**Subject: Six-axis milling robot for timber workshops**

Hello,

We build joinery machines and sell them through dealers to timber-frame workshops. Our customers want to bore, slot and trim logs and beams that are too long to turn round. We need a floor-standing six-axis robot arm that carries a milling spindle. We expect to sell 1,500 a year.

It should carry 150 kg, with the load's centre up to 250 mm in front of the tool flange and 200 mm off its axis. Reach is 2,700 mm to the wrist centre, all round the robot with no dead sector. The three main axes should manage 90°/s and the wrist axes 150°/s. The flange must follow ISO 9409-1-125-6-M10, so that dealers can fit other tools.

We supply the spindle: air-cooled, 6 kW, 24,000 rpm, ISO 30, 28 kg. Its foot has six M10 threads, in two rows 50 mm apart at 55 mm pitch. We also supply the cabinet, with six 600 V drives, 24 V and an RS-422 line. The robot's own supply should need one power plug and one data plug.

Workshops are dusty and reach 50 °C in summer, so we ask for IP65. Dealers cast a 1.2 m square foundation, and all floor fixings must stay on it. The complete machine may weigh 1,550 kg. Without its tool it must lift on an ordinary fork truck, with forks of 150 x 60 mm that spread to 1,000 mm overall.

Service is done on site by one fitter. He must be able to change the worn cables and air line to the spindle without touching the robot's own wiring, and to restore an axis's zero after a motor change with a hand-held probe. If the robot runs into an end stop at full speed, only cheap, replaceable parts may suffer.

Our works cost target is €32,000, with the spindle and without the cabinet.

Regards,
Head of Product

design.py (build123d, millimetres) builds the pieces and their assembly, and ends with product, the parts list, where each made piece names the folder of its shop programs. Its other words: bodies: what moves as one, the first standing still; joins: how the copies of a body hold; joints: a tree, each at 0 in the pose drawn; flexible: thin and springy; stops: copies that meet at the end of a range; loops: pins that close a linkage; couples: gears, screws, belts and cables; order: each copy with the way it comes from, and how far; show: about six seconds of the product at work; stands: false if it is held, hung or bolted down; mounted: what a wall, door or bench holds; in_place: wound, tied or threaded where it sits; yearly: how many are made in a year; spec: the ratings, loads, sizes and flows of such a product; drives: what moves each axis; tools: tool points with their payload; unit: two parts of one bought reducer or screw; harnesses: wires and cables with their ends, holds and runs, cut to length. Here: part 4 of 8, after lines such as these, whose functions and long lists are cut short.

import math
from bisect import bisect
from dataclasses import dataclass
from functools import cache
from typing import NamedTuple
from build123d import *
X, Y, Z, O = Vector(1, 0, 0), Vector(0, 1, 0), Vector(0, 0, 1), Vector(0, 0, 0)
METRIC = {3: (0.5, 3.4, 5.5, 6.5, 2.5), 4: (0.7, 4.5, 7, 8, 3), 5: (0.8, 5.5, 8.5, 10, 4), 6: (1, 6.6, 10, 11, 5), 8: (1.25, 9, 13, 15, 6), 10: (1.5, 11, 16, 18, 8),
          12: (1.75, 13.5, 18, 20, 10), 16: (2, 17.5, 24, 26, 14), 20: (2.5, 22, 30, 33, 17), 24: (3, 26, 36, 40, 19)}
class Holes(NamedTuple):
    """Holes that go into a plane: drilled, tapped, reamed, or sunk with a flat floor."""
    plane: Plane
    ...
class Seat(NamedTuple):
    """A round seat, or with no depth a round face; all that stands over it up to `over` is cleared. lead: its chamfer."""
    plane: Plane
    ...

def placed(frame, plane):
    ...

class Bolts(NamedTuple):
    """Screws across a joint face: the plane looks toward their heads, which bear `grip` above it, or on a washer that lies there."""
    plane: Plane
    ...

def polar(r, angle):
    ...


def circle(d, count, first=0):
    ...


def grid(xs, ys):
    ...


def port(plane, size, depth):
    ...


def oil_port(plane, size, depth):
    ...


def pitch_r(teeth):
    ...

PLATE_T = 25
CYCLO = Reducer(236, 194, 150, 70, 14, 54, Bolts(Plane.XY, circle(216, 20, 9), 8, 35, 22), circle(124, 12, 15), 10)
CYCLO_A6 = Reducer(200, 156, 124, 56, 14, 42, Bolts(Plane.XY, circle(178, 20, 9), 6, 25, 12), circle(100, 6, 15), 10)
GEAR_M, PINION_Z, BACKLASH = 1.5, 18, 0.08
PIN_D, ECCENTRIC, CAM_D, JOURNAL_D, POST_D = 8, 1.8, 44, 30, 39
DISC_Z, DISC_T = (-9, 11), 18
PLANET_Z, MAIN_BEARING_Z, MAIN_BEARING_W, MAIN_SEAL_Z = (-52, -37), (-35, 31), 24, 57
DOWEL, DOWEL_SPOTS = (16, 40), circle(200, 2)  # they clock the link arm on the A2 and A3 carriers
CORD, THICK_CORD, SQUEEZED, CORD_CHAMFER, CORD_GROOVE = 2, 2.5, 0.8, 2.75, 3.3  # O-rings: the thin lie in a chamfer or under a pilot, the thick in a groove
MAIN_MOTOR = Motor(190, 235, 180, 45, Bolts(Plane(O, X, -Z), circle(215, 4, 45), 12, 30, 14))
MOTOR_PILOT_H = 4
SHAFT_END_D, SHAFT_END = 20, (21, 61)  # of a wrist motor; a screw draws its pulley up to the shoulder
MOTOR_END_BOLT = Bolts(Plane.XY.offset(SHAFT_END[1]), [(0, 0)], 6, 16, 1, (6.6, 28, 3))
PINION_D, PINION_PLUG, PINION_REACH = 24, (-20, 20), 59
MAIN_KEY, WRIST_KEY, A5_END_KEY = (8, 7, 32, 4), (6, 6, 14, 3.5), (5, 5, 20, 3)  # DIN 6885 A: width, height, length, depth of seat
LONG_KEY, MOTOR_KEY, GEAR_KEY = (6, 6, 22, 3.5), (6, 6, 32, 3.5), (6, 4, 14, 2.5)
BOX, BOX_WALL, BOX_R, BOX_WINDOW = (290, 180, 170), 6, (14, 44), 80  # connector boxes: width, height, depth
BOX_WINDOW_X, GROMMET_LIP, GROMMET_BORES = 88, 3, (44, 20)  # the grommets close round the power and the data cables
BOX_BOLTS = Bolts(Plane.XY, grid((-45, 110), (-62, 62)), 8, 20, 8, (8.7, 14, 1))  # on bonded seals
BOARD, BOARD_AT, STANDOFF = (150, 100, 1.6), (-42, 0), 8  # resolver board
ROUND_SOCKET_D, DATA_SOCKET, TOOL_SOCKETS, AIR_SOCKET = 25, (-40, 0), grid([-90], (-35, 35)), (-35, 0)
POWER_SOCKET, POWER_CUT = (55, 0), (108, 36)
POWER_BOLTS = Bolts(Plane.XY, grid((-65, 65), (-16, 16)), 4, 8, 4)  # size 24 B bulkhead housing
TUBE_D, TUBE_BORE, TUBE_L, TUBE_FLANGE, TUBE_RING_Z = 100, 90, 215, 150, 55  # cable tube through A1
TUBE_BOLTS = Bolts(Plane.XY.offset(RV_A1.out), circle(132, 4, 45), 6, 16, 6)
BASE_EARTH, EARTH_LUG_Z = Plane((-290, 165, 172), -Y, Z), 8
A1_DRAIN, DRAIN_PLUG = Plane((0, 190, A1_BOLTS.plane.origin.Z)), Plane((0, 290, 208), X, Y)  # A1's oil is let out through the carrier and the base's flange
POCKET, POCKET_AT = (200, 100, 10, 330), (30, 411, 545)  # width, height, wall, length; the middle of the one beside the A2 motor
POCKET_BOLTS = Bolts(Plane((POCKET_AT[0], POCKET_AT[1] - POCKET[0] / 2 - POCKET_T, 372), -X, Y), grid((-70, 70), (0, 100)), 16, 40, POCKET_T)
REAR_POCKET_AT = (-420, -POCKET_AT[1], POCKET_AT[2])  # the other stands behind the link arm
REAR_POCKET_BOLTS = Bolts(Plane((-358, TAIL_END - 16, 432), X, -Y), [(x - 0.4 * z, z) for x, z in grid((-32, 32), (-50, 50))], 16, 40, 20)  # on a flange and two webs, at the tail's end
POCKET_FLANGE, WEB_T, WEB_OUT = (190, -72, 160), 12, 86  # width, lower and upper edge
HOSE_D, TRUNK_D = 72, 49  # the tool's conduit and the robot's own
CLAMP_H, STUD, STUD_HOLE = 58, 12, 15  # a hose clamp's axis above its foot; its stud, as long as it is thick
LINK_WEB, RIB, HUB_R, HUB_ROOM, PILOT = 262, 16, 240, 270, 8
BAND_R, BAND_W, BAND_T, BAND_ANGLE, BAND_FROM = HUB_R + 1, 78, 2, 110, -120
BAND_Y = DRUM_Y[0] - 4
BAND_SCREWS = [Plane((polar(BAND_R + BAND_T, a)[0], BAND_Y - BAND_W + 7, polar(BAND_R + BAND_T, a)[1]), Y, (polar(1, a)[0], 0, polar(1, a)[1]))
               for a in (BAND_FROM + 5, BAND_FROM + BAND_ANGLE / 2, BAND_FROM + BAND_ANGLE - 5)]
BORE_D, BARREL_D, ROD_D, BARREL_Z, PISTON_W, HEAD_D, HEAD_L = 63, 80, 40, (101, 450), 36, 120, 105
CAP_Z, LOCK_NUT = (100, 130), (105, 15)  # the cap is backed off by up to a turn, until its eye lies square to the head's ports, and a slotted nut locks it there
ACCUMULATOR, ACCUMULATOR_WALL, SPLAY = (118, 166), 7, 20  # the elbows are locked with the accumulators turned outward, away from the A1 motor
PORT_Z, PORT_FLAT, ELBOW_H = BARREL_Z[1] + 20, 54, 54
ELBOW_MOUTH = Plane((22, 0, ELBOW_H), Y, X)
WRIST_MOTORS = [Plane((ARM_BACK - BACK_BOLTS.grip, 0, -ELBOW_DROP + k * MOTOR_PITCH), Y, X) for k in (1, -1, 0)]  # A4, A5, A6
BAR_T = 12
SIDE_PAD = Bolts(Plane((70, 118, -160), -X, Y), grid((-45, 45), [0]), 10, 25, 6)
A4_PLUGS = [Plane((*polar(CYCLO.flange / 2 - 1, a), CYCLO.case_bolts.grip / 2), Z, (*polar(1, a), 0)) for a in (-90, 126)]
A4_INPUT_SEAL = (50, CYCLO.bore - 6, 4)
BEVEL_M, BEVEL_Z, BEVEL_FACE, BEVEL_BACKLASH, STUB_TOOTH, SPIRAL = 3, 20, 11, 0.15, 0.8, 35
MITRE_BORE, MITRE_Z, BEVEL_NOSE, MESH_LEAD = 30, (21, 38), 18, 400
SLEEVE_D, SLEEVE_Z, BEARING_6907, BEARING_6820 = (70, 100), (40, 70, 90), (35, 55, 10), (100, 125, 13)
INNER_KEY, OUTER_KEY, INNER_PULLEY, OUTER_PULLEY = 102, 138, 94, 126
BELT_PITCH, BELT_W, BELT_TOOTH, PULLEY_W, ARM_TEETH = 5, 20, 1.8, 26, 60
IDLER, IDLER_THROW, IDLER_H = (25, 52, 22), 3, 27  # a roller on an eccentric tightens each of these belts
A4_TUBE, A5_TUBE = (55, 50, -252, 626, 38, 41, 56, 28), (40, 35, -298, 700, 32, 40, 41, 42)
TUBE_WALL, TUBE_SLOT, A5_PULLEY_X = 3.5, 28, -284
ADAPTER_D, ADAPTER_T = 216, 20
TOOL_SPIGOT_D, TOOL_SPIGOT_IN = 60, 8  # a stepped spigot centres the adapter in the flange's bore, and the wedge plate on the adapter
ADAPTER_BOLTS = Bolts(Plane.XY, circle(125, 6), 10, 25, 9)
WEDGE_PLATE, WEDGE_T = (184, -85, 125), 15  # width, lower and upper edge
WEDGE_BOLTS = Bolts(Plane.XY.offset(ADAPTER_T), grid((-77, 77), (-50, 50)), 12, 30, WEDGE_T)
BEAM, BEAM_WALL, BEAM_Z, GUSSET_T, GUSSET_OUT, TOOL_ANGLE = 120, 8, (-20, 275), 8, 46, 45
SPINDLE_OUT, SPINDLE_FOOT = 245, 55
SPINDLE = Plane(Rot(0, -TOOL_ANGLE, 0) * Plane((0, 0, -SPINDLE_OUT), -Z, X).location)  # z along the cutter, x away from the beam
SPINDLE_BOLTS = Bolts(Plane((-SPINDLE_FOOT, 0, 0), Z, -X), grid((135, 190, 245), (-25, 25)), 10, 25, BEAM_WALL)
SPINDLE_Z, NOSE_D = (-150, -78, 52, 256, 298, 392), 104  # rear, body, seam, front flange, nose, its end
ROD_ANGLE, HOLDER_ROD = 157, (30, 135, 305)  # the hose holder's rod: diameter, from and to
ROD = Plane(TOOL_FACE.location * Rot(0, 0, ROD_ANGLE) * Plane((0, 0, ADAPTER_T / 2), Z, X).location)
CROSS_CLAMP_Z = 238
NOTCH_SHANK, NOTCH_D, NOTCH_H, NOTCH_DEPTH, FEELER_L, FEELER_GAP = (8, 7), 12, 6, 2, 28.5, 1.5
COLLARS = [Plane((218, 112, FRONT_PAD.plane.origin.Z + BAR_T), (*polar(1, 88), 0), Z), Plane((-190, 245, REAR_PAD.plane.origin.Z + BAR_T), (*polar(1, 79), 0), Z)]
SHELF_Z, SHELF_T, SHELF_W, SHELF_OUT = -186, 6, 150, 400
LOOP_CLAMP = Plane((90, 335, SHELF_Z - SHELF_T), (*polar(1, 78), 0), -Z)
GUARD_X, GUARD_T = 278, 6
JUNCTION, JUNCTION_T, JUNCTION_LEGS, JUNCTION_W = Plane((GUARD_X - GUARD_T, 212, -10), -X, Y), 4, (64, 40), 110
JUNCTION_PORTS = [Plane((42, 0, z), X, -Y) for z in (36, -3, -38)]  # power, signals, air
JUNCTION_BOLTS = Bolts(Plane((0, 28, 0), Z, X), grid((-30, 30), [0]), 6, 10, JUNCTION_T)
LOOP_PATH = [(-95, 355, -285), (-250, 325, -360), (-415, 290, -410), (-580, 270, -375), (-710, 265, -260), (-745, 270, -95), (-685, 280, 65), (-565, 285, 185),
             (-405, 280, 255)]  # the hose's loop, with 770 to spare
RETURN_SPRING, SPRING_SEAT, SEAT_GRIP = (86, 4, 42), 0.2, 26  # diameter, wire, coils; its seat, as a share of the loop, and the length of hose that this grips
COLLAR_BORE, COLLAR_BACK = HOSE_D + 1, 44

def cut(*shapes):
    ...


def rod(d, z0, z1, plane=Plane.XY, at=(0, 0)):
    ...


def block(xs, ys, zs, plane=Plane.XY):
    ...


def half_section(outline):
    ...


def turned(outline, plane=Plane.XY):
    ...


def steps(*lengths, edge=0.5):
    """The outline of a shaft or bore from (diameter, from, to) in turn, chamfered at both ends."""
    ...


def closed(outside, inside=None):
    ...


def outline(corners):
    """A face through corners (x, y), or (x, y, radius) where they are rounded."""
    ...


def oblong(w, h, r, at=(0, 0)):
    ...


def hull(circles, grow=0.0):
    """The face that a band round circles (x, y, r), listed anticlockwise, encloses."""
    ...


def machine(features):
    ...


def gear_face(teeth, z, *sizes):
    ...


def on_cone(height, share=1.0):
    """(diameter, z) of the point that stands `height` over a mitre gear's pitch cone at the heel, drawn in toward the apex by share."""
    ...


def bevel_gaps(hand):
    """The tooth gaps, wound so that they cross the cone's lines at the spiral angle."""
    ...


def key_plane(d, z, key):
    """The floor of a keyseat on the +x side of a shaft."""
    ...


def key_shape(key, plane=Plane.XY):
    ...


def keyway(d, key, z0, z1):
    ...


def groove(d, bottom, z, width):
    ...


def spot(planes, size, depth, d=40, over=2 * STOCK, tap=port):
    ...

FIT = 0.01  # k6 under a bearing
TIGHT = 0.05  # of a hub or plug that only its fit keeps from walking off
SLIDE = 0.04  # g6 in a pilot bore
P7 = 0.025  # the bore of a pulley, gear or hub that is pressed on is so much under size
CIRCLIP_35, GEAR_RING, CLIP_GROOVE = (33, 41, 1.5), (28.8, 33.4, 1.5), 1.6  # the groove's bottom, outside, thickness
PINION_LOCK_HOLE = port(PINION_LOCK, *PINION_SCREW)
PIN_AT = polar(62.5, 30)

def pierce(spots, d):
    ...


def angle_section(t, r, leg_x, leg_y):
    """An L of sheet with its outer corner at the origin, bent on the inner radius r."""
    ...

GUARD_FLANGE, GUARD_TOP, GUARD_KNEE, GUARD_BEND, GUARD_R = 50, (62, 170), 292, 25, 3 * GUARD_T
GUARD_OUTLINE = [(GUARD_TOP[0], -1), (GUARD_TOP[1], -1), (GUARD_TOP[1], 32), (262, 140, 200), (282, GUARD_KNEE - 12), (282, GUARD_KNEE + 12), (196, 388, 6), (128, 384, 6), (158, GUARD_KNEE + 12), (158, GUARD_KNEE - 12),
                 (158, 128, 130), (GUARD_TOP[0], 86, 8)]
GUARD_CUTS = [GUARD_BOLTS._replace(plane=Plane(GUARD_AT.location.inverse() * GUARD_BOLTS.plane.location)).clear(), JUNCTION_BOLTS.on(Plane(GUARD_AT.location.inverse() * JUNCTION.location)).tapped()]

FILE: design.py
def make_hose_guard():
    down, out = polar(120, GUARD_BEND)
    shift = GUARD_T * math.tan(math.radians(GUARD_BEND / 2))
    with BuildPart() as part:
        with BuildSketch(Plane.YZ):
            add(outline([(0, 0, GUARD_R + GUARD_T), (GUARD_KNEE, 0, GUARD_R), (GUARD_KNEE + down, -out), (GUARD_KNEE + shift + down, GUARD_T - out), (GUARD_KNEE + shift, GUARD_T, GUARD_R + GUARD_T),
                         (GUARD_T, GUARD_T, GUARD_R), (GUARD_T, GUARD_FLANGE), (0, GUARD_FLANGE)]))
        extrude(amount=300)
        blank = Solid.extrude(outline(GUARD_OUTLINE).moved(Pos(0, 0, -2)), Z * (GUARD_FLANGE + 4))
        tip = (blank & block((0, 300), (GUARD_KNEE - 5, 400), (-2, GUARD_T + 2))).rotate(Axis((0, GUARD_KNEE, 0), X), -GUARD_BEND)
        add((blank & block((0, 300), (-2, GUARD_KNEE + 5), (-2, 50))) + tip, mode=Mode.INTERSECT)
        machine(GUARD_CUTS)
    return part.part


JUNCTION_BORES = [d + 0.3 for d in (ROUND_SOCKET_D, ROUND_SOCKET_D, 16)]


def make_junction_plate():
    with BuildPart() as part:
        extrude(angle_section(JUNCTION_T, JUNCTION_T, *JUNCTION_LEGS), JUNCTION_W / 2, both=True)
        cut(*[rod(d, -JUNCTION_T, 0, at) for d, at in zip(JUNCTION_BORES, JUNCTION_PORTS)])
        machine([JUNCTION_BOLTS.clear()])
    return part.part


SHELF_AT, SHELF_LEG, SHELF_R = Plane((SIDE_PAD.plane.origin.X, SIDE_PAD.plane.origin.Y, SHELF_Z - SHELF_T), Y, X), 52, 6
SHELF_CUTS = [SIDE_PAD._replace(plane=Plane(SHELF_AT.location.inverse() * SIDE_PAD.plane.location)).clear(), port(Plane(SHELF_AT.location.inverse() * LOOP_CLAMP.location), STUD, SHELF_T + 1)]


def make_hose_shelf():
    with BuildPart() as part:
        extrude(angle_section(SHELF_T, SHELF_R, SHELF_OUT - SHELF_AT.origin.Y, SHELF_LEG), SHELF_W / 2, both=True)
        machine(SHELF_CUTS)
    return part.part


@cache
def make_lift_pocket():
    w, h, wall, length = POCKET
    with BuildPart() as part:
        with BuildSketch():
            RectangleRounded(w, h, 2 * wall)
            RectangleRounded(w - 2 * wall, h - 2 * wall, wall, mode=Mode.SUBTRACT)
        extrude(amount=length / 2, both=True)
    return part.part


def make_pocket_plate():
    top = POCKET_AT[2] - POCKET_BOLTS.plane.origin.Z + 30
    with BuildPart() as part:
        extrude(outline([(-105, -24, 10), (105, -24, 10), (150, top - 80, 10), (150, top, 10), (-150, top, 10), (-150, top - 80, 10)]), POCKET_BOLTS.grip)
        pierce(POCKET_BOLTS.spots, METRIC[16][1])
    return part.part


def make_pocket_flange():
    w, low, high = POCKET_FLANGE
    with BuildPart() as part:
        extrude(oblong(w, high - low, 6, (0, (low + high) / 2)), REAR_POCKET_BOLTS.grip)
        pierce(REAR_POCKET_BOLTS.spots, METRIC[16][1])
    return part.part


POCKET_WEBS = [placed(REAR_POCKET_BOLTS.plane, Plane((x, 0, REAR_POCKET_BOLTS.grip), Z, -X)) for x in (WEB_OUT, WEB_T - WEB_OUT)]


@cache
def make_pocket_web():
    """It stands on the flange, and reaches out beside the rear pocket and under it."""
    out, level, _ = POCKET_WEBS[0].to_local_coords(Vector(REAR_POCKET_AT))
    side, under, low, high = out - POCKET[0] / 2, level - POCKET[1] / 2, POCKET_FLANGE[1] + 10, POCKET_FLANGE[2] - 17
    with BuildPart() as part:
        extrude(outline([(0, low), (out + 70, under - 20, 6), (out + 70, under), (side, under, 15), (side, high), (0, high)]), WEB_T)
    return part.part


ADAPTER_ARM = 200
ADAPTER = Rot(0, 0, ROD_ANGLE) * (Face(Wire.make_circle(ADAPTER_D / 2)) + outline([(60, -75), (140, -40, 60), (ADAPTER_ARM, -32, 10), (ADAPTER_ARM, -HOLDER_ROD[0] / 2 - 0.1), (HOLDER_ROD[1], -HOLDER_ROD[0] / 2 - 0.1),
                                                                                  (HOLDER_ROD[1], HOLDER_ROD[0] / 2 + 0.1), (ADAPTER_ARM, HOLDER_ROD[0] / 2 + 0.1), (ADAPTER_ARM, 32, 10), (140, 40, 60), (60, 75)])).face()
ADAPTER_JACK_HOLES = Holes(WEDGE_BOLTS.plane, circle(142, 2, 150), 6, ADAPTER_T + 1, "tapped")  # to hold it on the mill, and to press it off the pin
ADAPTER_CUTS = [Seat(WEDGE_BOLTS.plane, TOOL_SPIGOT_D, ADAPTER_T + 0.5, 0.5),
                ADAPTER_BOLTS.sunk(ADAPTER_T - ADAPTER_BOLTS.grip), ADAPTER_BOLTS.clear(), WEDGE_BOLTS.tapped(ADAPTER_T + 1), Holes(WEDGE_BOLTS.plane, [PIN_AT], 10, ADAPTER_T + 1, "reamed")]


def make_tool_adapter():
    with BuildPart() as part:
        extrude(ADAPTER, ADAPTER_T, dir=Z)
        machine([ADAPTER_JACK_HOLES, *ADAPTER_CUTS])
    return part.part


def make_holder_rod():
    with BuildPart() as part:
        with BuildSketch(Plane.XY.offset(HOLDER_ROD[1])):
            Circle(HOLDER_ROD[0] / 2)
        extrude(amount=HOLDER_ROD[2] - HOLDER_ROD[1])
    return part.part


WEDGE_JACK_HOLES = Holes(Plane.XY.offset(WEDGE_T), grid((-80, 80), [0]), 6, WEDGE_T + 1, "tapped")  # to hold it on the mill, and to press it off the spigot
WEDGE_PLATE_CUTS = [Seat(Plane(O, X, -Z), TOOL_SPIGOT_D, WEDGE_T + 0.5, 0.5), WEDGE_BOLTS._replace(plane=Plane.XY).clear(), Holes(Plane.XY.offset(WEDGE_T), [PIN_AT], 10, WEDGE_T + 1, "reamed")]


def make_wedge_plate():
    w, low, high = WEDGE_PLATE
    with BuildPart() as part:
        extrude(oblong(w, high - low, 10, (0, (low + high) / 2)), WEDGE_T)
        machine([WEDGE_JACK_HOLES, *WEDGE_PLATE_CUTS])
    return part.part


@cache
def make_wedge_gusset():
    """It fills the angle between the wedge plate and the back of the beam."""
    face, back = ADAPTER_T + WEDGE_T, SPINDLE_OUT - SPINDLE_FOOT - BEAM
    heel, toe = [Vector(s, -back).rotate(Axis.Z, TOOL_ANGLE) for s in (0, BEAM_Z[1])]
    with BuildPart() as part:
        extrude(outline([(face, heel.Y), (heel.X, heel.Y), (toe.X, toe.Y), (toe.X - 6, toe.Y + 6), (face, WEDGE_PLATE[2] - 8)]), GUSSET_T)
    return part.part


BEAM_AT = placed(SPINDLE, Plane((-SPINDLE_FOOT - BEAM / 2, 0, 0)))
CLIP_AT, CLIP = Plane((-SPINDLE_FOOT - 28, -BEAM / 2, 8), (1, 0, 0.3), -Y), (28, 34)  # the cables' clip on the beam: bore, height
BEAM_CUTS = [port(CLIP_AT.shift_origin(CLIP_AT.origin + X * (SPINDLE_FOOT + BEAM / 2)), STUD, BEAM_WALL + 1),
             Holes(Plane((-BEAM / 2, 0, 0), Z, -X), SPINDLE_BOLTS.spots, 20, BEAM_WALL + 1), Holes(Plane((BEAM / 2, 0, 0), Z, X), SPINDLE_BOLTS.spots, METRIC[10][1], BEAM_WALL + 1)]


def make_spindle_beam():
    with BuildPart() as part:
        with BuildSketch(Plane.XY.offset(BEAM_Z[0])):
            RectangleRounded(BEAM, BEAM, BEAM_WALL + 4)
            RectangleRounded(BEAM - 2 * BEAM_WALL, BEAM - 2 * BEAM_WALL, 4, mode=Mode.SUBTRACT)
        extrude(amount=BEAM_Z[1] - BEAM_Z[0])
        machine(BEAM_CUTS)
    return part.part


# The bracket of the hose's end clamp stands on the cross clamp's pad
CROSS_CLAMP = Plane(ROD.location * Pos(0, 0, CROSS_CLAMP_Z) * Rot(0, 0, 17))
CROSS_BOLTS = Bolts(Plane((34, 0, 0), Y, X), grid([0], (-18, 18)), 8, 20, BAR_T)
BRACKET_AT = placed(CROSS_CLAMP, CROSS_BOLTS.plane)
BRACKET_STUD = (-48, -8)
TOOL_CLAMP = placed(BRACKET_AT, Plane((*BRACKET_STUD, CROSS_BOLTS.grip), (*polar(1, 80), 0), Z))
HOSE_BRACKET_CUTS = [Holes(Plane.XY.offset(CROSS_BOLTS.grip), [BRACKET_STUD], STUD, CROSS_BOLTS.grip + 1, "tapped")]


def make_hose_bracket():
    with BuildPart() as part:
        extrude(outline([(22, -34, 6), (22, 34, 6), (BRACKET_STUD[0] - 30, 48, 6), (BRACKET_STUD[0] - 30, -58, 6)]), CROSS_BOLTS.grip)
        pierce(CROSS_BOLTS.spots, METRIC[8][1])
        machine(HOSE_BRACKET_CUTS)
    return part.part


BAND_AT = Plane((0, BAND_Y, 0), (polar(1, BAND_FROM)[0], 0, polar(1, BAND_FROM)[1]), -Y)
BAND_CUTS = [Holes(Plane(BAND_AT.location.inverse() * at.location), [(0, 0)], METRIC[6][1], BAND_T + 1) for at in BAND_SCREWS]


def make_shoulder_band():
    with BuildPart() as part:
        revolve(half_section([(2 * BAND_R, 0), (2 * (BAND_R + BAND_T), 0), (2 * (BAND_R + BAND_T), BAND_W), (2 * BAND_R, BAND_W)]), Axis.Z, BAND_ANGLE)
        machine(BAND_CUTS)
    return part.part


# Bought pieces

@cache
def make_screw(size, length):
    """ISO 4762."""
    _, _, head, _, key = METRIC[size]
    with BuildPart() as part:
        revolve(half_section(closed([(size, -length, size / 14), (size, 0), (head, 0), (head, size, size / 10)])), Axis.Z)
        with BuildSketch(Plane.XY.offset(size)):
            RegularPolygon(key / 2, 6, major_radius=False)
        extrude(amount=-0.55 * size, mode=Mode.SUBTRACT)
    return part.part


def hexagon(across, z0, z1, plane=Plane.XY):
    return plane.location * Solid.extrude(Face(Wire.make_polygon([(*p, z0) for p in circle(across / math.cos(math.pi / 6), 6)])), Z * (z1 - z0))


@cache
def make_hexagon_screw(size, length, across, head):
    """ISO 4017."""
    with BuildPart() as part:
        add([rod(size, -length, 0), hexagon(across, 0, head)])
    return part.part


@cache
def make_set_screw(size, length):
    """ISO 4026."""
    with BuildPart() as part:
        revolve(half_section(closed(steps((size, -length, 0)))), Axis.Z)
        cut(hexagon(size / 2, -0.4 * size, 0))
    return part.part


def make_piston_nut():
    """ISO 7040, M24."""
    with BuildPart() as part:
        add([hexagon(36, 0, 21.5), turned(closed([(33.8, 21.5), (28.8, 28.7)]))])
        cut(rod(24, 0, 29))
    return part.part


@cache
def make_floor_anchor():
    """What stands above the floor of a bonded anchor, with its washer and nut."""
    with BuildPart() as part:
        add([rod(20, -PLATE_T, 34), rod(44, 0, 4), hexagon(30, 4, 20)])
    return part.part


@cache
def make_ring(bore, outside, width):
    """A washer, a spacer or a needle bearing."""
    with BuildPart() as part:
        with BuildSketch():
            Circle(outside / 2)
            Circle(bore / 2, mode=Mode.SUBTRACT)
        extrude(amount=width)
    return part.part


def inner_ring(bore, outside, width):
    """A ball bearing's inner ring, with the track of its balls."""
    step = (outside - bore) / 3
    return [(bore - FIT, 0, 0.3), (bore + step, 0), (bore + step, width / 4), (outside - step, width / 4), (outside - step, 3 * width / 4), (bore + step, 3 * width / 4), (bore + step, width), (bore - FIT, width, 0.3)]


@cache
def make_inner_ring(bore, outside, width):
    with BuildPart() as part:
        revolve(half_section(inner_ring(bore, outside, width)), Axis.Z)
    return part.part


@cache
def make_outer_ring(bore, outside, width):
    """Its outer ring, with a shield on each side."""
    step, play = (outside - bore) / 3, 0.04
    with BuildPart() as part:
        revolve(half_section([(bore + step + 0.4, 0.3), (outside - step, 0.3), (outside - step, 0), (outside, 0, 0.3), (outside, width, 0.3), (outside - step, width), (outside - step, width - 0.3), (bore + step + 0.4, width - 0.3),
                              *groove(bore + step + 0.4, outside - step + 2 * play, width / 4 - play, width / 2 + 2 * play)[::-1]]), Axis.Z)
    return part.part


def make_groove_seal(bore, outside, width):
    """A piston seal, rod seal or wiper at its free section; a groove of these sizes squeezes it by 15 percent."""
    over = (outside - bore) * 0.09
    with BuildPart() as part:
        revolve(half_section(closed(*[steps((d, 0, width), edge=width / 3) for d in (outside + over, bore - over)])), Axis.Z)
    return part.part


@cache
def make_lip_seal(bore, outside, width):
    """Its jacket and its lip have their free sizes."""
    with BuildPart() as part:
        revolve(half_section([(bore + 2, 0), (outside + 0.2, 0, 0.4), (outside + 0.2, width), (outside - 3, width), (outside - 3, 1.6), (bore + 5, 1.6), (bore + 4, width - 1), (bore - 1, width - 2)]), Axis.Z)
    return part.part


@cache
def make_slim_seal(bore, outside, width):
    """A sealing ring with the section of a needle bearing."""
    with BuildPart() as part:
        revolve(half_section([(bore + 1.5, 0), (outside + 0.2, 0, 0.3), (outside + 0.2, width), (outside - 1.6, width), (outside - 1.6, 1.2), (bore + 3, 1.2), (bore + 1.6, width - 0.5), (bore - 0.5, width - 1)]), Axis.Z)
    return part.part


@cache
def make_end_cap(outside, width):
    """A rubber-coated cup that closes a bore."""
    with BuildPart() as part:
        revolve(half_section([(0, 0), (outside + 0.2, 0), (outside + 0.2, width, 0.4), (outside - 3, width), (outside - 3, 1.6), (0, 1.6)]), Axis.Z)
    return part.part


@cache
def make_o_ring(bore, cord=CORD):
    """At its free thickness, in the middle of the gap that squeezes it."""
    with BuildPart() as part:
        Torus((bore + SQUEEZED * cord) / 2, cord / 2)
    return part.part


@cache
def make_grommet(bore):
    """A split cable entry."""
    lip, wall = BOX_WINDOW + 6, BOX_BOLTS.grip
    with BuildPart() as part:
        revolve(half_section(closed(steps((lip, 0.5, GROMMET_LIP), (BOX_WINDOW + 1, GROMMET_LIP, wall), (lip, wall, wall + GROMMET_LIP)), steps((bore, 0.5, wall + GROMMET_LIP), edge=1))), Axis.Z)
    return part.part


@cache
def make_circlip(bottom, outside, thickness):
    with BuildPart() as part:
        with BuildSketch():
            Circle(outside / 2)
            Circle(bottom / 2, mode=Mode.SUBTRACT)
            with Locations((-outside / 2, 0)):
                Rectangle(outside / 2, 4, mode=Mode.SUBTRACT)
        extrude(amount=thickness)
    return part.part


@cache
def make_key(key):
    with BuildPart() as part:
        with BuildSketch():
            SlotOverall(key[2], key[0])
        extrude(amount=key[1])
    return part.part


@cache
def make_dowel(d, length):
    with BuildPart() as part:
        revolve(half_section(closed(steps((d, 0, length), edge=d / 10))), Axis.Z)
    return part.part


@cache
def make_mitre_gear(hand):
    heel_d, heel_z = on_cone(STUB_TOOTH * BEVEL_M)
    front, back = MITRE_Z
    with BuildPart() as part:
        revolve(half_section(closed([(heel_d * front / heel_z, front), (heel_d, heel_z), (heel_d, 29), (53, 34), (53, back, 0.5)], steps((MITRE_BORE - P7, front, back)))), Axis.Z)
        cut(*bevel_gaps(hand))
        cut(keyway(MITRE_BORE, GEAR_KEY, front, back))
    return part.part


def crank_spots(reducer):
    return circle(GEAR_M * (reducer.sun + reducer.planet), 3)


def main_bearing(reducer):
    return reducer.carrier - 20, reducer.body - 20, MAIN_BEARING_W


def pin_circle(reducer):
    return reducer.body - 28


@cache
def make_rv_case(reducer):
    """The ring of pins, with the seats of main bearings and seal."""
    seat, ring, top = reducer.body - 20, (DISC_Z[0] - 2, MAIN_BEARING_Z[1]), reducer.out - PILOT - 2
    with BuildPart() as part:
        revolve(half_section(closed(steps((reducer.body - SLIDE, -reducer.rear, 0), (reducer.flange, 0, reducer.case_bolts.grip), (reducer.body, reducer.case_bolts.grip, top), edge=1),
                                    steps((seat, -reducer.rear, ring[0]), (pin_circle(reducer), *ring), (seat, ring[1], top)))), Axis.Z)
        with BuildSketch(Plane.XY.offset(ring[0])):
            with PolarLocations(pin_circle(reducer) / 2, reducer.pins):
                Circle(PIN_D / 2)
        extrude(amount=ring[1] - ring[0])
        machine([reducer.case_bolts.clear()])
    return part.part


@cache
def make_rv_carrier(reducer):
    """Two plates, joined by three posts that pass through the discs."""
    journal = reducer.carrier - 20
    with BuildPart() as part:
        revolve(half_section(closed(steps((journal, -reducer.rear, DISC_Z[0] - 1)), steps((reducer.bore, -reducer.rear, DISC_Z[0] - 1)))), Axis.Z)
        revolve(half_section(closed(steps((journal, DISC_Z[1] + DISC_T + 1, MAIN_BEARING_Z[1] + MAIN_BEARING_W), (reducer.carrier - SLIDE, MAIN_BEARING_Z[1] + MAIN_BEARING_W, reducer.out), edge=1))), Axis.Z)
        add([rod(POST_D, DISC_Z[0] - 2, DISC_Z[1] + DISC_T + 2, at=(-x, -y)) for x, y in crank_spots(reducer)])
        cut(*[rod(JOURNAL_D, -reducer.rear - 1, 50.1, at=at) for at in crank_spots(reducer)])
        if reducer.bore > TUBE_D:
            cut(rod(reducer.bore, 0, reducer.out))
            cut(rod(8, DISC_Z[1], reducer.out, at=(0, A1_DRAIN.origin.Y)))
            machine([TUBE_BOLTS.tapped()])
        else:
            machine([Holes(Plane.XY.offset(reducer.out), DOWEL_SPOTS, DOWEL[0], DOWEL[1] / 2, "reamed")])
        machine([reducer.out_bolts(0, 0).tapped(26)])
    return part.part


@cache
def make_rv_crank(reducer):
    """A planet gear on a shaft with two opposed eccentrics."""
    with BuildPart() as part:
        extrude(Rot(0, 0, 180 / reducer.planet) * gear_face(reducer.planet, PLANET_Z[0]), PLANET_Z[1] - PLANET_Z[0], dir=Z)
        add(rod(JOURNAL_D - 0.06, PLANET_Z[1], 50))
        add([rod(CAM_D - 0.06, z - 0.9, z + DISC_T + 0.9, at=(side * ECCENTRIC, 0)) for z, side in zip(DISC_Z, (1, -1))])
    return part.part


@cache
def make_rv_disc(reducer):
    """A cycloid with one lobe less than the case has pins."""
    r, count = pin_circle(reducer) / 2, 10 * (reducer.pins - 1)
    turns = [360 * k / count for k in range(count)]
    track = [Vector(*polar(r, t)) - Vector(*polar(ECCENTRIC, reducer.pins * t)) for t in turns]
    normals = [(Vector(*polar(r, t)) - Vector(*polar(ECCENTRIC * reducer.pins, reducer.pins * t))).normalized() for t in turns]
    with BuildPart() as part:
        with BuildSketch():
            with BuildLine():
                Spline(*[p - n * (PIN_D / 2 + 0.25) for p, n in zip(track, normals)], periodic=True)
            make_face()
            with PolarLocations(crank_spots(reducer)[0][0], 6):
                Circle(CAM_D / 2, mode=Mode.SUBTRACT)
            Circle(reducer.bore / 2 + 6, mode=Mode.SUBTRACT)
        extrude(amount=DISC_T)
    return part.part


def cyclo_bearing(reducer):
    return reducer.carrier - 8, reducer.body - 18, 18


def cyclo_seal(reducer):
    return reducer.carrier - SLIDE, reducer.body - 18, 8


@cache
def make_cyclo_case(reducer, sealed=False):
    """Holes in its back let the housing's oil in; sealed, it keeps its own, and has two plugs."""
    seat, top, sunk = reducer.body - 18, reducer.out - 6, 6 * (reducer is CYCLO_A6)
    rim, bore = reducer.case_bolts.grip + sunk, A4_INPUT_SEAL[1] if sealed else reducer.bore - 7.92
    with BuildPart() as part:
        revolve(half_section(closed(steps((reducer.body - SLIDE, -reducer.rear, 0), (reducer.flange, 0, rim), (reducer.body, rim, top), edge=1), steps((bore, -reducer.rear, -10), (seat - 12, -10, top - 28), (seat, top - 28, top)))), Axis.Z)
        machine([reducer.case_bolts.clear()] + [reducer.case_bolts.sunk(sunk)] * bool(sunk))
        if sealed:
            machine([*spot(A4_PLUGS, 10, 11, 17, tap=oil_port), *[Holes(at, [(0, 0)], 6, 36) for at in A4_PLUGS]])
        else:
            cut(*[rod(10, -reducer.rear, 0, at=at) for at in circle(reducer.bore + 24, 4, 45)])
    return part.part


@cache
def make_cyclo_output(reducer):
    top = reducer.out - 6
    with BuildPart() as part:
        revolve(half_section(closed(steps((reducer.body - 31, -9.5, top - 29), (reducer.carrier - 8, top - 29, top - 10), (reducer.carrier - SLIDE, top - 10, reducer.out)),
                                    steps((reducer.bore, -9.5, reducer.out - 16), (reducer.bore - 6, reducer.out - 16, reducer.out)))), Axis.Z)
        if reducer is CYCLO_A6:
            add(rod(reducer.bore, reducer.out - 5, reducer.out))
        machine([reducer.out_bolts(0, 0).tapped(21)])
    return part.part


def cyclo_crank(reducer, bore, end, journal):
    return half_section(closed(steps((journal, -reducer.rear, -9.95), (reducer.bore - 0.08, -9.95, reducer.out - 16.05), (min(journal, A4_TUBE[1] - SLIDE), reducer.out - 16.05, end)), steps((bore, -reducer.rear, end))))


def make_a4_reducer_input():
    """Hollow, with a keyed stub for the A4 tube."""
    end = CYCLO.out + 44
    with BuildPart() as part:
        revolve(cyclo_crank(CYCLO, A5_TUBE[0] + 3, end, A4_INPUT_SEAL[0]), Axis.Z)
        add(key_shape((6, 4, 14, 0), Plane((A4_TUBE[1] / 2 - 1.6, 0, end - 22), Z, X)))
    return part.part


def make_wrist_reducer_input(reducer, bore, key):
    with BuildPart() as part:
        revolve(cyclo_crank(reducer, bore, reducer.out - 13, reducer.bore - 8), Axis.Z)
        cut(keyway(bore, key, -reducer.rear, reducer.out))
    return part.part


def motor_room(motor):
    """Diameter of a motor's bore, and where its stator, brake and resolver begin."""
    return motor.side - 26, [-round(motor.length * share) for share in (0.56, 0.76, 0.88)]


def motor_sockets(motor):
    """The mouths of the power and the resolver socket."""
    return [(motor.side / 2 + 24, side * 20, 34 - motor.length) for side in (1, -1)]


@cache
def make_motor_housing(motor):
    bore, (stator, brake, resolver) = motor_room(motor)
    side, flange, back = motor.side, motor.bolts.grip, 12 - motor.length
    shoulder, cover = brake - 3, 0.8 * side
    octagon = lambda across, corner: outline([tuple(Vector(x, y).rotate(Axis.Z, a))[:2] + (3,) for a in (0, 90, 180, 270) for x, y in ((across / 2, across / 2 - corner), (across / 2 - corner, across / 2))])
    with BuildPart() as part:
        extrude(oblong(side, side, side / 10), -flange)
        extrude(octagon(side - 4, side / 7), stator - 22)
        extrude(octagon(side - 10, side / 5), stator - 26)
        extrude(Pos(0, 0, stator - 26) * octagon(side - 4, side / 4), shoulder - stator + 26)
        extrude(Pos(0, 0, shoulder) * octagon(cover, side / 5), back - shoulder)  # the resolver's cover, and the screws round it
        add([rod(side / 22, shoulder - 5, shoulder, at=at) for at in grid((-side / 5, side / 5), (-0.445 * side, 0.445 * side)) + grid([-0.445 * side], (-side / 5, side / 5))])
        with BuildSketch(Plane.XY.offset(-flange)):  # flutes for the four screws
            with Locations(*motor.bolts.spots):
                Circle(METRIC[motor.bolts.size][3] * 0.8)
        extrude(amount=-motor.length, mode=Mode.SUBTRACT)
        add([turned(closed(steps((motor.pilot - SLIDE, 0, MOTOR_PILOT_H)))), turned(closed([(side / 4, -motor.length, 2), (side / 4, back - 5), (side * 0.72, back - 5, 4), (side * 0.72, back)]))])
        for x, y, z in motor_sockets(motor):
            add([rod(27, -26, 0, Plane((x, y, z), Y, X)), block((cover / 2 - 6, side / 2 + 6), (y - 20, y + 20), (z - 18, z + 18))])
        cut(turned(closed([(side * 0.4, resolver), (side * 0.4, brake), (bore, brake), (bore, -26), (motor.shaft + 0.06, -26), (motor.shaft + 0.06, 5)])))
        machine([motor.bolts.clear()])
    return part.part


@cache
def make_motor_stator(motor):
    """The lamination stack between the heads of its winding."""
    bore, (stator, _, _) = motor_room(motor)
    with BuildPart() as part:
        revolve(half_section(closed(steps((bore - 10, stator, stator + 16), (bore, stator + 16, -44), (bore - 10, -44, -28), edge=4), steps((bore * 0.62, stator, -28), edge=4))), Axis.Z)
    return part.part


@cache
def make_motor_rotor(motor):
    bore, (stator, _, resolver) = motor_room(motor)
    end = PINION_PLUG[1] if motor is MAIN_MOTOR else SHAFT_END[0]
    with BuildPart() as part:
        revolve(half_section(closed(steps((20, resolver + 0.05, stator + 16), (bore * 0.62 - 1.5, stator + 16, -44), (motor.shaft + 8, -44, -26.05), (motor.shaft, -26.05, end)))), Axis.Z)
        if motor is MAIN_MOTOR:
            cut(rod(PINION_D, PINION_PLUG[0] - 1, end), keyway(PINION_D, MAIN_KEY, PINION_PLUG[0], end))
            machine([PINION_LOCK_HOLE])
        else:
            add(turned(closed([(SHAFT_END_D + FIT, end), (SHAFT_END_D + FIT, SHAFT_END[1], 1)])))
            add(key_shape(MOTOR_KEY, key_plane(SHAFT_END_D, sum(SHAFT_END) / 2, MOTOR_KEY)))
            machine([MOTOR_END_BOLT.tapped()])
    return part.part


@cache
def make_motor_brake(motor):
    """Coil body, armature and friction disc."""
    bore, (stator, brake, _) = motor_room(motor)
    with BuildPart() as part:
        revolve(half_section(closed(steps((bore, brake, stator - 18), (bore - 20, stator - 18, stator - 12), (bore - 6, stator - 12, stator - 6)), steps((20.1, brake, stator - 6)))), Axis.Z)
    return part.part


@cache
def make_motor_resolver(motor):
    _, (_, brake, resolver) = motor_room(motor)
    with BuildPart() as part:
        revolve(half_section(closed(steps((motor.side * 0.4, resolver, brake - 3)), steps((21, resolver, brake - 3)))), Axis.Z)
    return part.part


INNER_HUB, OUTER_HUB = [(SLEEVE_Z[2] + CLIP_GROOVE - z, PULLEY_W) for z in (INNER_PULLEY, OUTER_PULLEY)]  # on a bevel shaft, a pulley's hub lies between two circlips
MOTOR_PULLEYS = [x - WRIST_MOTORS[0].origin.X for x in (A4_TUBE[2], A5_PULLEY_X)]
MOTOR_HUBS = [(SHAFT_END[0] - z, SHAFT_END[1] + MOTOR_END_BOLT.grip - z) for z in MOTOR_PULLEYS]


@cache
def make_pulley(teeth, shaft, hub=(0, PULLEY_W), keyed=False, flanged=True):
    """AT5. One of each pair has chamfers in place of flanges, so that the belt slides on. hub: from and to; keyed: it is shrunk onto a tube, with a key of its own in the slot."""
    r, bore = pitch_r(teeth) - 0.6, shaft - (1.8 * TIGHT if keyed else P7)
    rim = [polar(r - depth, 90 + (k + along / BELT_PITCH) * 360 / teeth) for k in range(teeth) for along, depth in ((-2, 0), (-1.45, 1.3), (1.45, 1.3), (2, 0))]
    with BuildPart() as part:
        extrude(Face(Wire.make_polygon(rim)), PULLEY_W, dir=Z)
        if not flanged:
            add(turned(closed(steps((2 * r + 1, 0, PULLEY_W), edge=2.5))), mode=Mode.INTERSECT)
        add([rod(shaft + 16, *hub)] + [rod(2 * r + 6, z, z + 2) for z in (0, PULLEY_W - 2) if flanged])
        cut(rod(bore, *hub))
        if hub[1] < PULLEY_W:
            cut(rod(MOTOR_END_BOLT.washer[1] + 2, hub[1], PULLEY_W))
        if keyed:
            add(block((bore / 2 - 2.2, bore / 2 + 1), (-WRIST_KEY[0] / 2, WRIST_KEY[0] / 2), (8, TUBE_SLOT - 4)))
        else:
            cut(keyway(bore, WRIST_KEY, *hub))
    return part.part


@cache
def make_belt(teeth, centres, idler=1, lift=0):
    r = pitch_r(teeth)
    half = centres + math.pi * r

    def point(s, depth):
        if s % (2 * half) >= half:
            x, y = point(s - half, depth)
            return centres - x, -y - lift * max(0, min((centres - x) / idler, x / (centres - idler)))
        s %= 2 * half
        x, y = polar(r - depth, 90 - math.degrees(max(s - centres, 0) / r))
        return min(s, centres) + x, y

    inside = [point(k * BELT_PITCH + along, depth) for k in range(round(2 * half / BELT_PITCH)) for along, depth in ((-1.8, 0.6), (-1.25, BELT_TOOTH), (1.25, BELT_TOOTH), (1.8, 0.6))]
    wheels = [(0, 0, r), *[(idler, -lift, r)] * bool(lift), (centres, 0, r)]
    with BuildPart() as part:
        extrude(Pos(0, 0, (PULLEY_W - BELT_W) / 2) * Face(hull(wheels, 0.9).outer_wire(), [Wire.make_polygon(inside)]), BELT_W, dir=Z)
    return part.part


def make_idler_eccentric(spacer):
    """The roller's inner ring, off centre on its screw, with a hexagon to set it by."""
    with BuildPart() as part:
        add([rod(16, 0, spacer + 1), rod(IDLER[0] + 1, spacer, spacer + IDLER[2] + 2, at=(IDLER_THROW, 0)), hexagon(19, spacer + IDLER[2] + 2, spacer + IDLER_H)])
        add(turned(inner_ring(*IDLER), Plane((IDLER_THROW, 0, spacer + 1))))
        cut(rod(8.4, 0, spacer + IDLER_H))
    return part.part

@cache
def make_hose_clamp(bore, height=CLAMP_H, flared=False, capped=False, liner=0, stud=STUD, tilt=0):
    """Two half shells screwed together, on a steel post with an M12 stud and its lock nut; the hose runs along y. Flared, it lets the hose slide; capped, the hose ends in it."""
    axis, d = Plane((0, 0, height), X, (0, *polar(1, tilt))), bore + 22
    with BuildPart() as part:
        add(turned(closed(steps((d, -19, -11), (d - 6, -11, 11), (d, 11, 19), edge=2)), axis))
        add([rod(STUD, -stud, 0), rod(28, 0, height), hexagon(30, 0, 8), block((-d / 2 - 11, d / 2 + 11), (-9, 9), (-9, 9), axis)])
        add([rod(10, 0, 15, Plane(axis.origin, X, -axis.y_dir), (side * (d / 2 + 4), 0)) for side in (1, -1)])
        if flared:
            add(turned(closed([(bore + 30, -58), (bore + 30, -54), (bore + 14, -40), (bore + 8, -24), (bore + 8, 30), (bore + 26, 34), (bore + 26, COLLAR_BACK + 5, 2)]), axis))
            cut(turned(closed([(bore + 24, -59), (bore + 7, -40), (bore, -24)]), axis), rod(sum(RETURN_SPRING[:2]) - 0.1, COLLAR_BACK, 60, axis))
        cut(rod(liner or bore, -70, 70, axis))
        if capped:
            add(turned(closed([(bore + 10, 19), (bore + 10, 28, 3), (bore - 8, 28), (bore - 8, 34, 4)], [(32, 19), (32, 34, 2)]), axis))
    return part.part


@cache
def hose_loop():
    """The hose's middle line from the shelf to the rear collar."""
    ends = [LOOP_CLAMP.from_local_coords((0, -19, CLAMP_H)), COLLARS[1].from_local_coords((0, COLLAR_BACK, CLAMP_H))]
    return Edge.make_spline([ends[0], *map(Vector, LOOP_PATH), ends[1]], [-LOOP_CLAMP.y_dir, -COLLARS[1].y_dir], scale=False)


def across_loop(share):
    ahead = hose_loop() % share
    return Plane(hose_loop() @ share, ahead.cross(Y), ahead)


def make_return_spring():
    """It lies round the hose's loop, with a closed coil at each end."""
    d, wire, coils = RETURN_SPRING
    closed_pitch = (wire + 0.5) / hose_loop().length
    pitch = (1 - SPRING_SEAT - 3 * closed_pitch) / (coils - 2)
    share = lambda turn: SPRING_SEAT + closed_pitch * (turn + 0.5) + (pitch - closed_pitch) * min(max(turn - 1, 0), coils - 2)
    with BuildPart() as part:
        with BuildLine():
            coil = Spline(*[across_loop(share(k / 10)).from_local_coords(polar(d / 2, 36 * k)) for k in range(10 * coils + 1)])
        with BuildSketch(Plane(coil @ 0, z_dir=coil % 0)):
            Circle(wire / 2)
        sweep(is_frenet=True)
    return part.part


def make_spring_seat():
    """A split ring that two screws draw tight on the hose."""
    with BuildPart() as part:
        revolve(half_section(closed([(HOSE_D + 14, -SEAT_GRIP, 2), (HOSE_D + 14, -16), (HOSE_D + 24, -8), (HOSE_D + 46, -2), (HOSE_D + 46, 5, 2)], steps((HOSE_D, -SEAT_GRIP, 0), (sum(RETURN_SPRING[:2]), 0, 5)))), Axis.Z)
        add([rod(9, -12, 12, Plane((side * (HOSE_D / 2 + 9), 0, -17), X, Y)) for side in (1, -1)])
    return part.part


def make_cross_clamp():
    """Two ribbed halves that four screws draw onto the rod, with a pad for the bracket."""
    pad = CROSS_BOLTS.plane.origin.X
    with BuildPart() as part:
        extrude(Pos(0, 0, -30) * outline([(-22, -22, 10), (pad, -22, 3), (pad, 22, 3), (-22, 22, 10)]), 60)
        for z in (-30, -2, 26):
            extrude(Pos(0, 0, z) * outline([(-30, -30, 14), (pad, -30, 3), (pad, 30, 3), (-30, 30, 14)]), 4)
        add([rod(13, -14, 16, Plane.YZ, at) for at in grid((-23, 23), (-14, 14))])
        cut(rod(HOLDER_ROD[0], -31, 31), block((-1, 1), (-31, 31), (-31, 31)))
        add([rod(d, *ends, Plane.YZ, at) for at in grid((-23, 23), (-14, 14)) for d, *ends in ((6, -2, 2), (10, -20, -14))])
        machine([CROSS_BOLTS.tapped(13)])
    return part.part


@cache
def make_buffer(d, length):
    with BuildPart() as part:
        revolve(half_section(closed([(10, -10), (10, 0), (d, 0), (d, length, 3)])), Axis.Z)
    return part.part


@cache
def make_wrist_buffer():
    with BuildPart() as part:
        revolve(half_section(closed([(10, -10), (10, 0), (50, 0), (50, 6, 2)])), Axis.Z)
    return part.part


@cache
def make_oil_plug(d=16, across=19):
    with BuildPart() as part:
        add([rod(d, -0.75 * d, 0), rod(1.5 * d, 0, 3), hexagon(across, 3, 0.75 * d)])
    return part.part


@cache
def make_grease_nipple():
    with BuildPart() as part:
        add([rod(6, -5.5, 0), hexagon(7, 0, 3), turned(closed([(4.5, 3), (4.5, 6), (6.5, 7), (6.5, 8), (4, 10)]))])
        cut(rod(2, -6, 8))
    return part.part


def make_bursting_disc():
    """A hollow plug with a thin disc across it."""
    with BuildPart() as part:
        add([rod(12, -10, 0), hexagon(17, 0, 12)])
        cut(rod(5, -11, 3), rod(6, 3.5, 13))
    return part.part


def make_breather():
    with BuildPart() as part:
        add([rod(8, -8, 0), hexagon(12, 0, 5), turned(closed([(10, 5), (8, 9)]))])
        cut(rod(4, -9, 7))
    return part.part


@cache
def make_earth_stud():
    """The cable's lug lies between its collar and its nut."""
    with BuildPart() as part:
        add([rod(6, -9, 16), hexagon(13, 0, EARTH_LUG_Z), hexagon(10, EARTH_LUG_Z + 1, EARTH_LUG_Z + 6)])
    return part.part


@cache
def make_zero_gauge():
    """With its cap on; a spring holds the feeler back from the notch."""
    with BuildPart() as part:
        add([rod(12, -10, 0), hexagon(17, 0, 7), turned(closed([(16, 7), (16, 22, 2)])), turned(closed([(4, -FEELER_L, 1.5), (4, 0)]))])
    return part.part


@cache
def make_elbow_fitting():
    with BuildPart() as part:
        add(block((-14, 22), (-14, 14), (ELBOW_H - 14, ELBOW_H + 14)))
        fillet(part.edges().filter_by(Axis.Y).group_by(Axis.Z)[-1].sort_by(Axis.X)[0], 18)
        add([rod(16, -12, 0), hexagon(24, 0, 10), rod(22, 10, ELBOW_H - 14)])
        cut(rod(8, -13, ELBOW_H), rod(16, -16, 1, ELBOW_MOUTH), rod(9, -26, -14, ELBOW_MOUTH))
    return part.part


@cache
def make_accumulator():
    (d, length), neck = ACCUMULATOR, 15
    with BuildPart() as part:
        with BuildSketch(Plane.XZ):
            with Locations((0, neck + length / 2)):
                SlotOverall(length, d, rotation=90)
                SlotOverall(length - 2 * ACCUMULATOR_WALL, d - 2 * ACCUMULATOR_WALL, rotation=90, mode=Mode.SUBTRACT)
            split(bisect_by=Plane.YZ)
        revolve(axis=Axis.Z)
        add([rod(16, -12, 0), hexagon(32, 0, 21), rod(26, neck + length - 4, neck + length + 11)])
        cut(rod(8, -13, 30))
    return part.part


def make_barrel_nut():
    """DIN 981, KM 16."""
    d, height = LOCK_NUT
    with BuildPart() as part:
        revolve(half_section(closed([(d - 10, 0), (d, 3), (d, height, 0.5)], steps((BARREL_D, 0, height)))), Axis.Z)
        with PolarLocations(d / 2, 4):
            Box(7, 8, 3 * height, mode=Mode.SUBTRACT)
    return part.part


def make_pressure_gauge():
    with BuildPart() as part:
        add([rod(16, -12, 0), hexagon(22, 0, 12), turned(closed([(63, 12, 3), (63, 36), (68, 36), (68, 42, 1)]))])
        cut(rod(58, 40, 43))
    return part.part


def make_filling_valve():
    with BuildPart() as part:
        add([rod(16, -12, 0), hexagon(22, 0, 8), rod(17, 8, 24)])
    return part.part


def make_power_socket():
    with BuildPart() as part:
        extrude(oblong(140, 43, 4), POWER_BOLTS.grip)
        extrude(oblong(120, 43, 4), 28)
        extrude(oblong(POWER_CUT[0] - 2, POWER_CUT[1] - 2, 3), -14)
        extrude(Pos(0, 0, 28) * oblong(112, 35, 3), -12, mode=Mode.SUBTRACT)
        pierce(POWER_BOLTS.spots, METRIC[4][1])
    return part.part


SOCKET_FACE = 10  # where the plug bottoms, over the panel


@cache
def make_bulkhead(d):
    """A round socket or air coupling."""
    with BuildPart() as part:
        add([rod(d, -18, 24), hexagon(d + 7, 0, 5)])
        cut(rod(d - 5, SOCKET_FACE, 25))
    return part.part


@cache
def make_panel_nut(d):
    with BuildPart() as part:
        with BuildSketch():
            RegularPolygon((d + 7) / 2, 6, major_radius=False)
            Circle(d / 2, mode=Mode.SUBTRACT)
        extrude(amount=-5)
    return part.part


@cache
def make_stud_nut():
    """ISO 4035, M12."""
    with BuildPart() as part:
        with BuildSketch():
            RegularPolygon(9, 6, major_radius=False)
            Circle(STUD / 2, mode=Mode.SUBTRACT)
        extrude(amount=6)
    return part.part


@cache
def make_standoff():
    with BuildPart() as part:
        add([rod(3, -6, 0), hexagon(5.5, 0, STANDOFF)])
        cut(rod(3, STANDOFF - 6, STANDOFF))
    return part.part


def spindle_section(inset=0.0):
    foot, side, top = SPINDLE_FOOT - inset, 62 - inset, 94 - inset
    return outline([(-foot, -side, 3), (top - 42, -side, 3), (top, 42 - side, 3), (top, side - 20, 3), (top - 20, side, 3), (-foot, side, 3)])


def make_spindle_body():
    _, start, seam, end, nose, _ = SPINDLE_Z
    with BuildPart() as part:
        extrude(Pos(0, 0, start) * spindle_section(), seam - start - 0.5)
        extrude(Pos(0, 0, seam + 0.5) * spindle_section(), end - seam - 0.5)
        extrude(Pos(0, 0, start) * spindle_section(4), end - start + 12)
        cut(*[block((x, x + 4), (side * 62 - 2, side * 62 + 2), (start, end)) for x in range(-44, 46, 12) for side in (1, -1)])  # cooling grooves
        add(turned(closed([(NOSE_D + 4, end), (NOSE_D + 4, end + 22), (128, end + 22, 2), (128, nose, 5)])))
        add([rod(12, end + 12, end + 20, at=at) for at in grid((-42, 46), (-48, 48)) + grid([78], (-20, 20))])
        add([rod(7, -3, 2, at) for at in (Plane((0, -62, 42), X, -Y), Plane((83, -31, 44), Z, (1, -1, 0)))])  # screws of the rear cover
        add(block((-51, 51), (-7, 7), (-1, 0.8), Plane((78, -36, 143), Z, (1, -1, 0))))  # name plate
        add(turned(closed([(21, -1), (21, 5, 1), (15, 5), (15, 8, 1)]), Plane((94, -7, 242), Y, X)))  # tool release button
        add(block((93, 97), (12, 38), (226, 252)))  # cover of the front bearing's sensor
        cut(rod(50, start, nose))
        machine([SPINDLE_BOLTS.tapped()])
    return part.part


def make_spindle_fan_hood():
    rear, start = SPINDLE_Z[:2]
    with BuildPart() as part:
        extrude(Pos(0, 0, rear) * oblong(130, 118, 14, (14, 0)), start - rear)
        cut(*[block((x, x + 7), (side * 59 - 4, side * 59 + 4), (rear, start)) for x in range(-34, 60, 15) for side in (1, -1)])
        cut(*[block((75, 80), (y, y + 7), (rear, start)) for y in range(-41, 10, 15)])
        add(block((66, 94), (20, 62), (rear + 4, start)))  # the fan's finned terminal cover
        cut(*[block((91, 95), (y, y + 4), (rear, start)) for y in range(25, 58, 9)])
        cut(*[block((-30, 58), (y, y + 7), (rear, rear + 4)) for y in range(-41, 40, 15)])
    return part.part


def make_spindle_nose():
    nose, end = SPINDLE_Z[4:]
    with BuildPart() as part:
        revolve(half_section(closed([(NOSE_D, nose), *groove(NOSE_D, NOSE_D - 2, end - 18, 1.5), (NOSE_D, end, 5)], [(50, nose), (50, end)])), Axis.Z)
    return part.part


SPINDLE_SOCKETS = [(111, -2, 20), (111, 29, 20), (102, 54, 20)]  # power, signals, air


def make_spindle_terminal_box():
    with BuildPart() as part:
        add([block((94, 126), (-18, 46), (38, 158)), block((94, 120), (-18, 46), (161, 222)), block((94, 100), (-14, 40), (150, 170)), block((94, 112), (40, 62), (38, 70))])
        add([rod(d, z, 38, at=(x, y)) for (x, y, z), d in zip(SPINDLE_SOCKETS, (27, 27, 14))])
        add([rod(6, 0, 2, Plane((x, y, z), Y, X)) for x, zs in ((120, (168, 215)), (126, (90, 151))) for y, z in grid((-11, 39), zs)])
        cut(*[block((124, 127), (-18, 46), (z, z + 2)) for z in range(44, 81, 6)])  # fins, and the lid's seam
        add(block((125, 126.8), (-7, 35), (96, 145)))  # rating plate
    return part.part


def make_spindle_sensor_lid():
    with BuildPart() as part:
        with BuildSketch():
            RectangleRounded(78, 48, 3)
        extrude(amount=3)
        add([rod(6, 3, 5, at=at) for at in grid((-31, 31), (-16, 16))])
    return part.part


def make_spindle_shaft():
    end = SPINDLE_Z[5]
    with BuildPart() as part:
        revolve(half_section(closed([(49.94, SPINDLE_Z[1] + 0.05), (49.94, end + 0.05), (58, end + 0.05), (58, end + 8)])), Axis.Z)
        cut(turned(closed([(17.6, end - 40.4), (31.75, end + 8)])))  # ISO 30
    return part.part
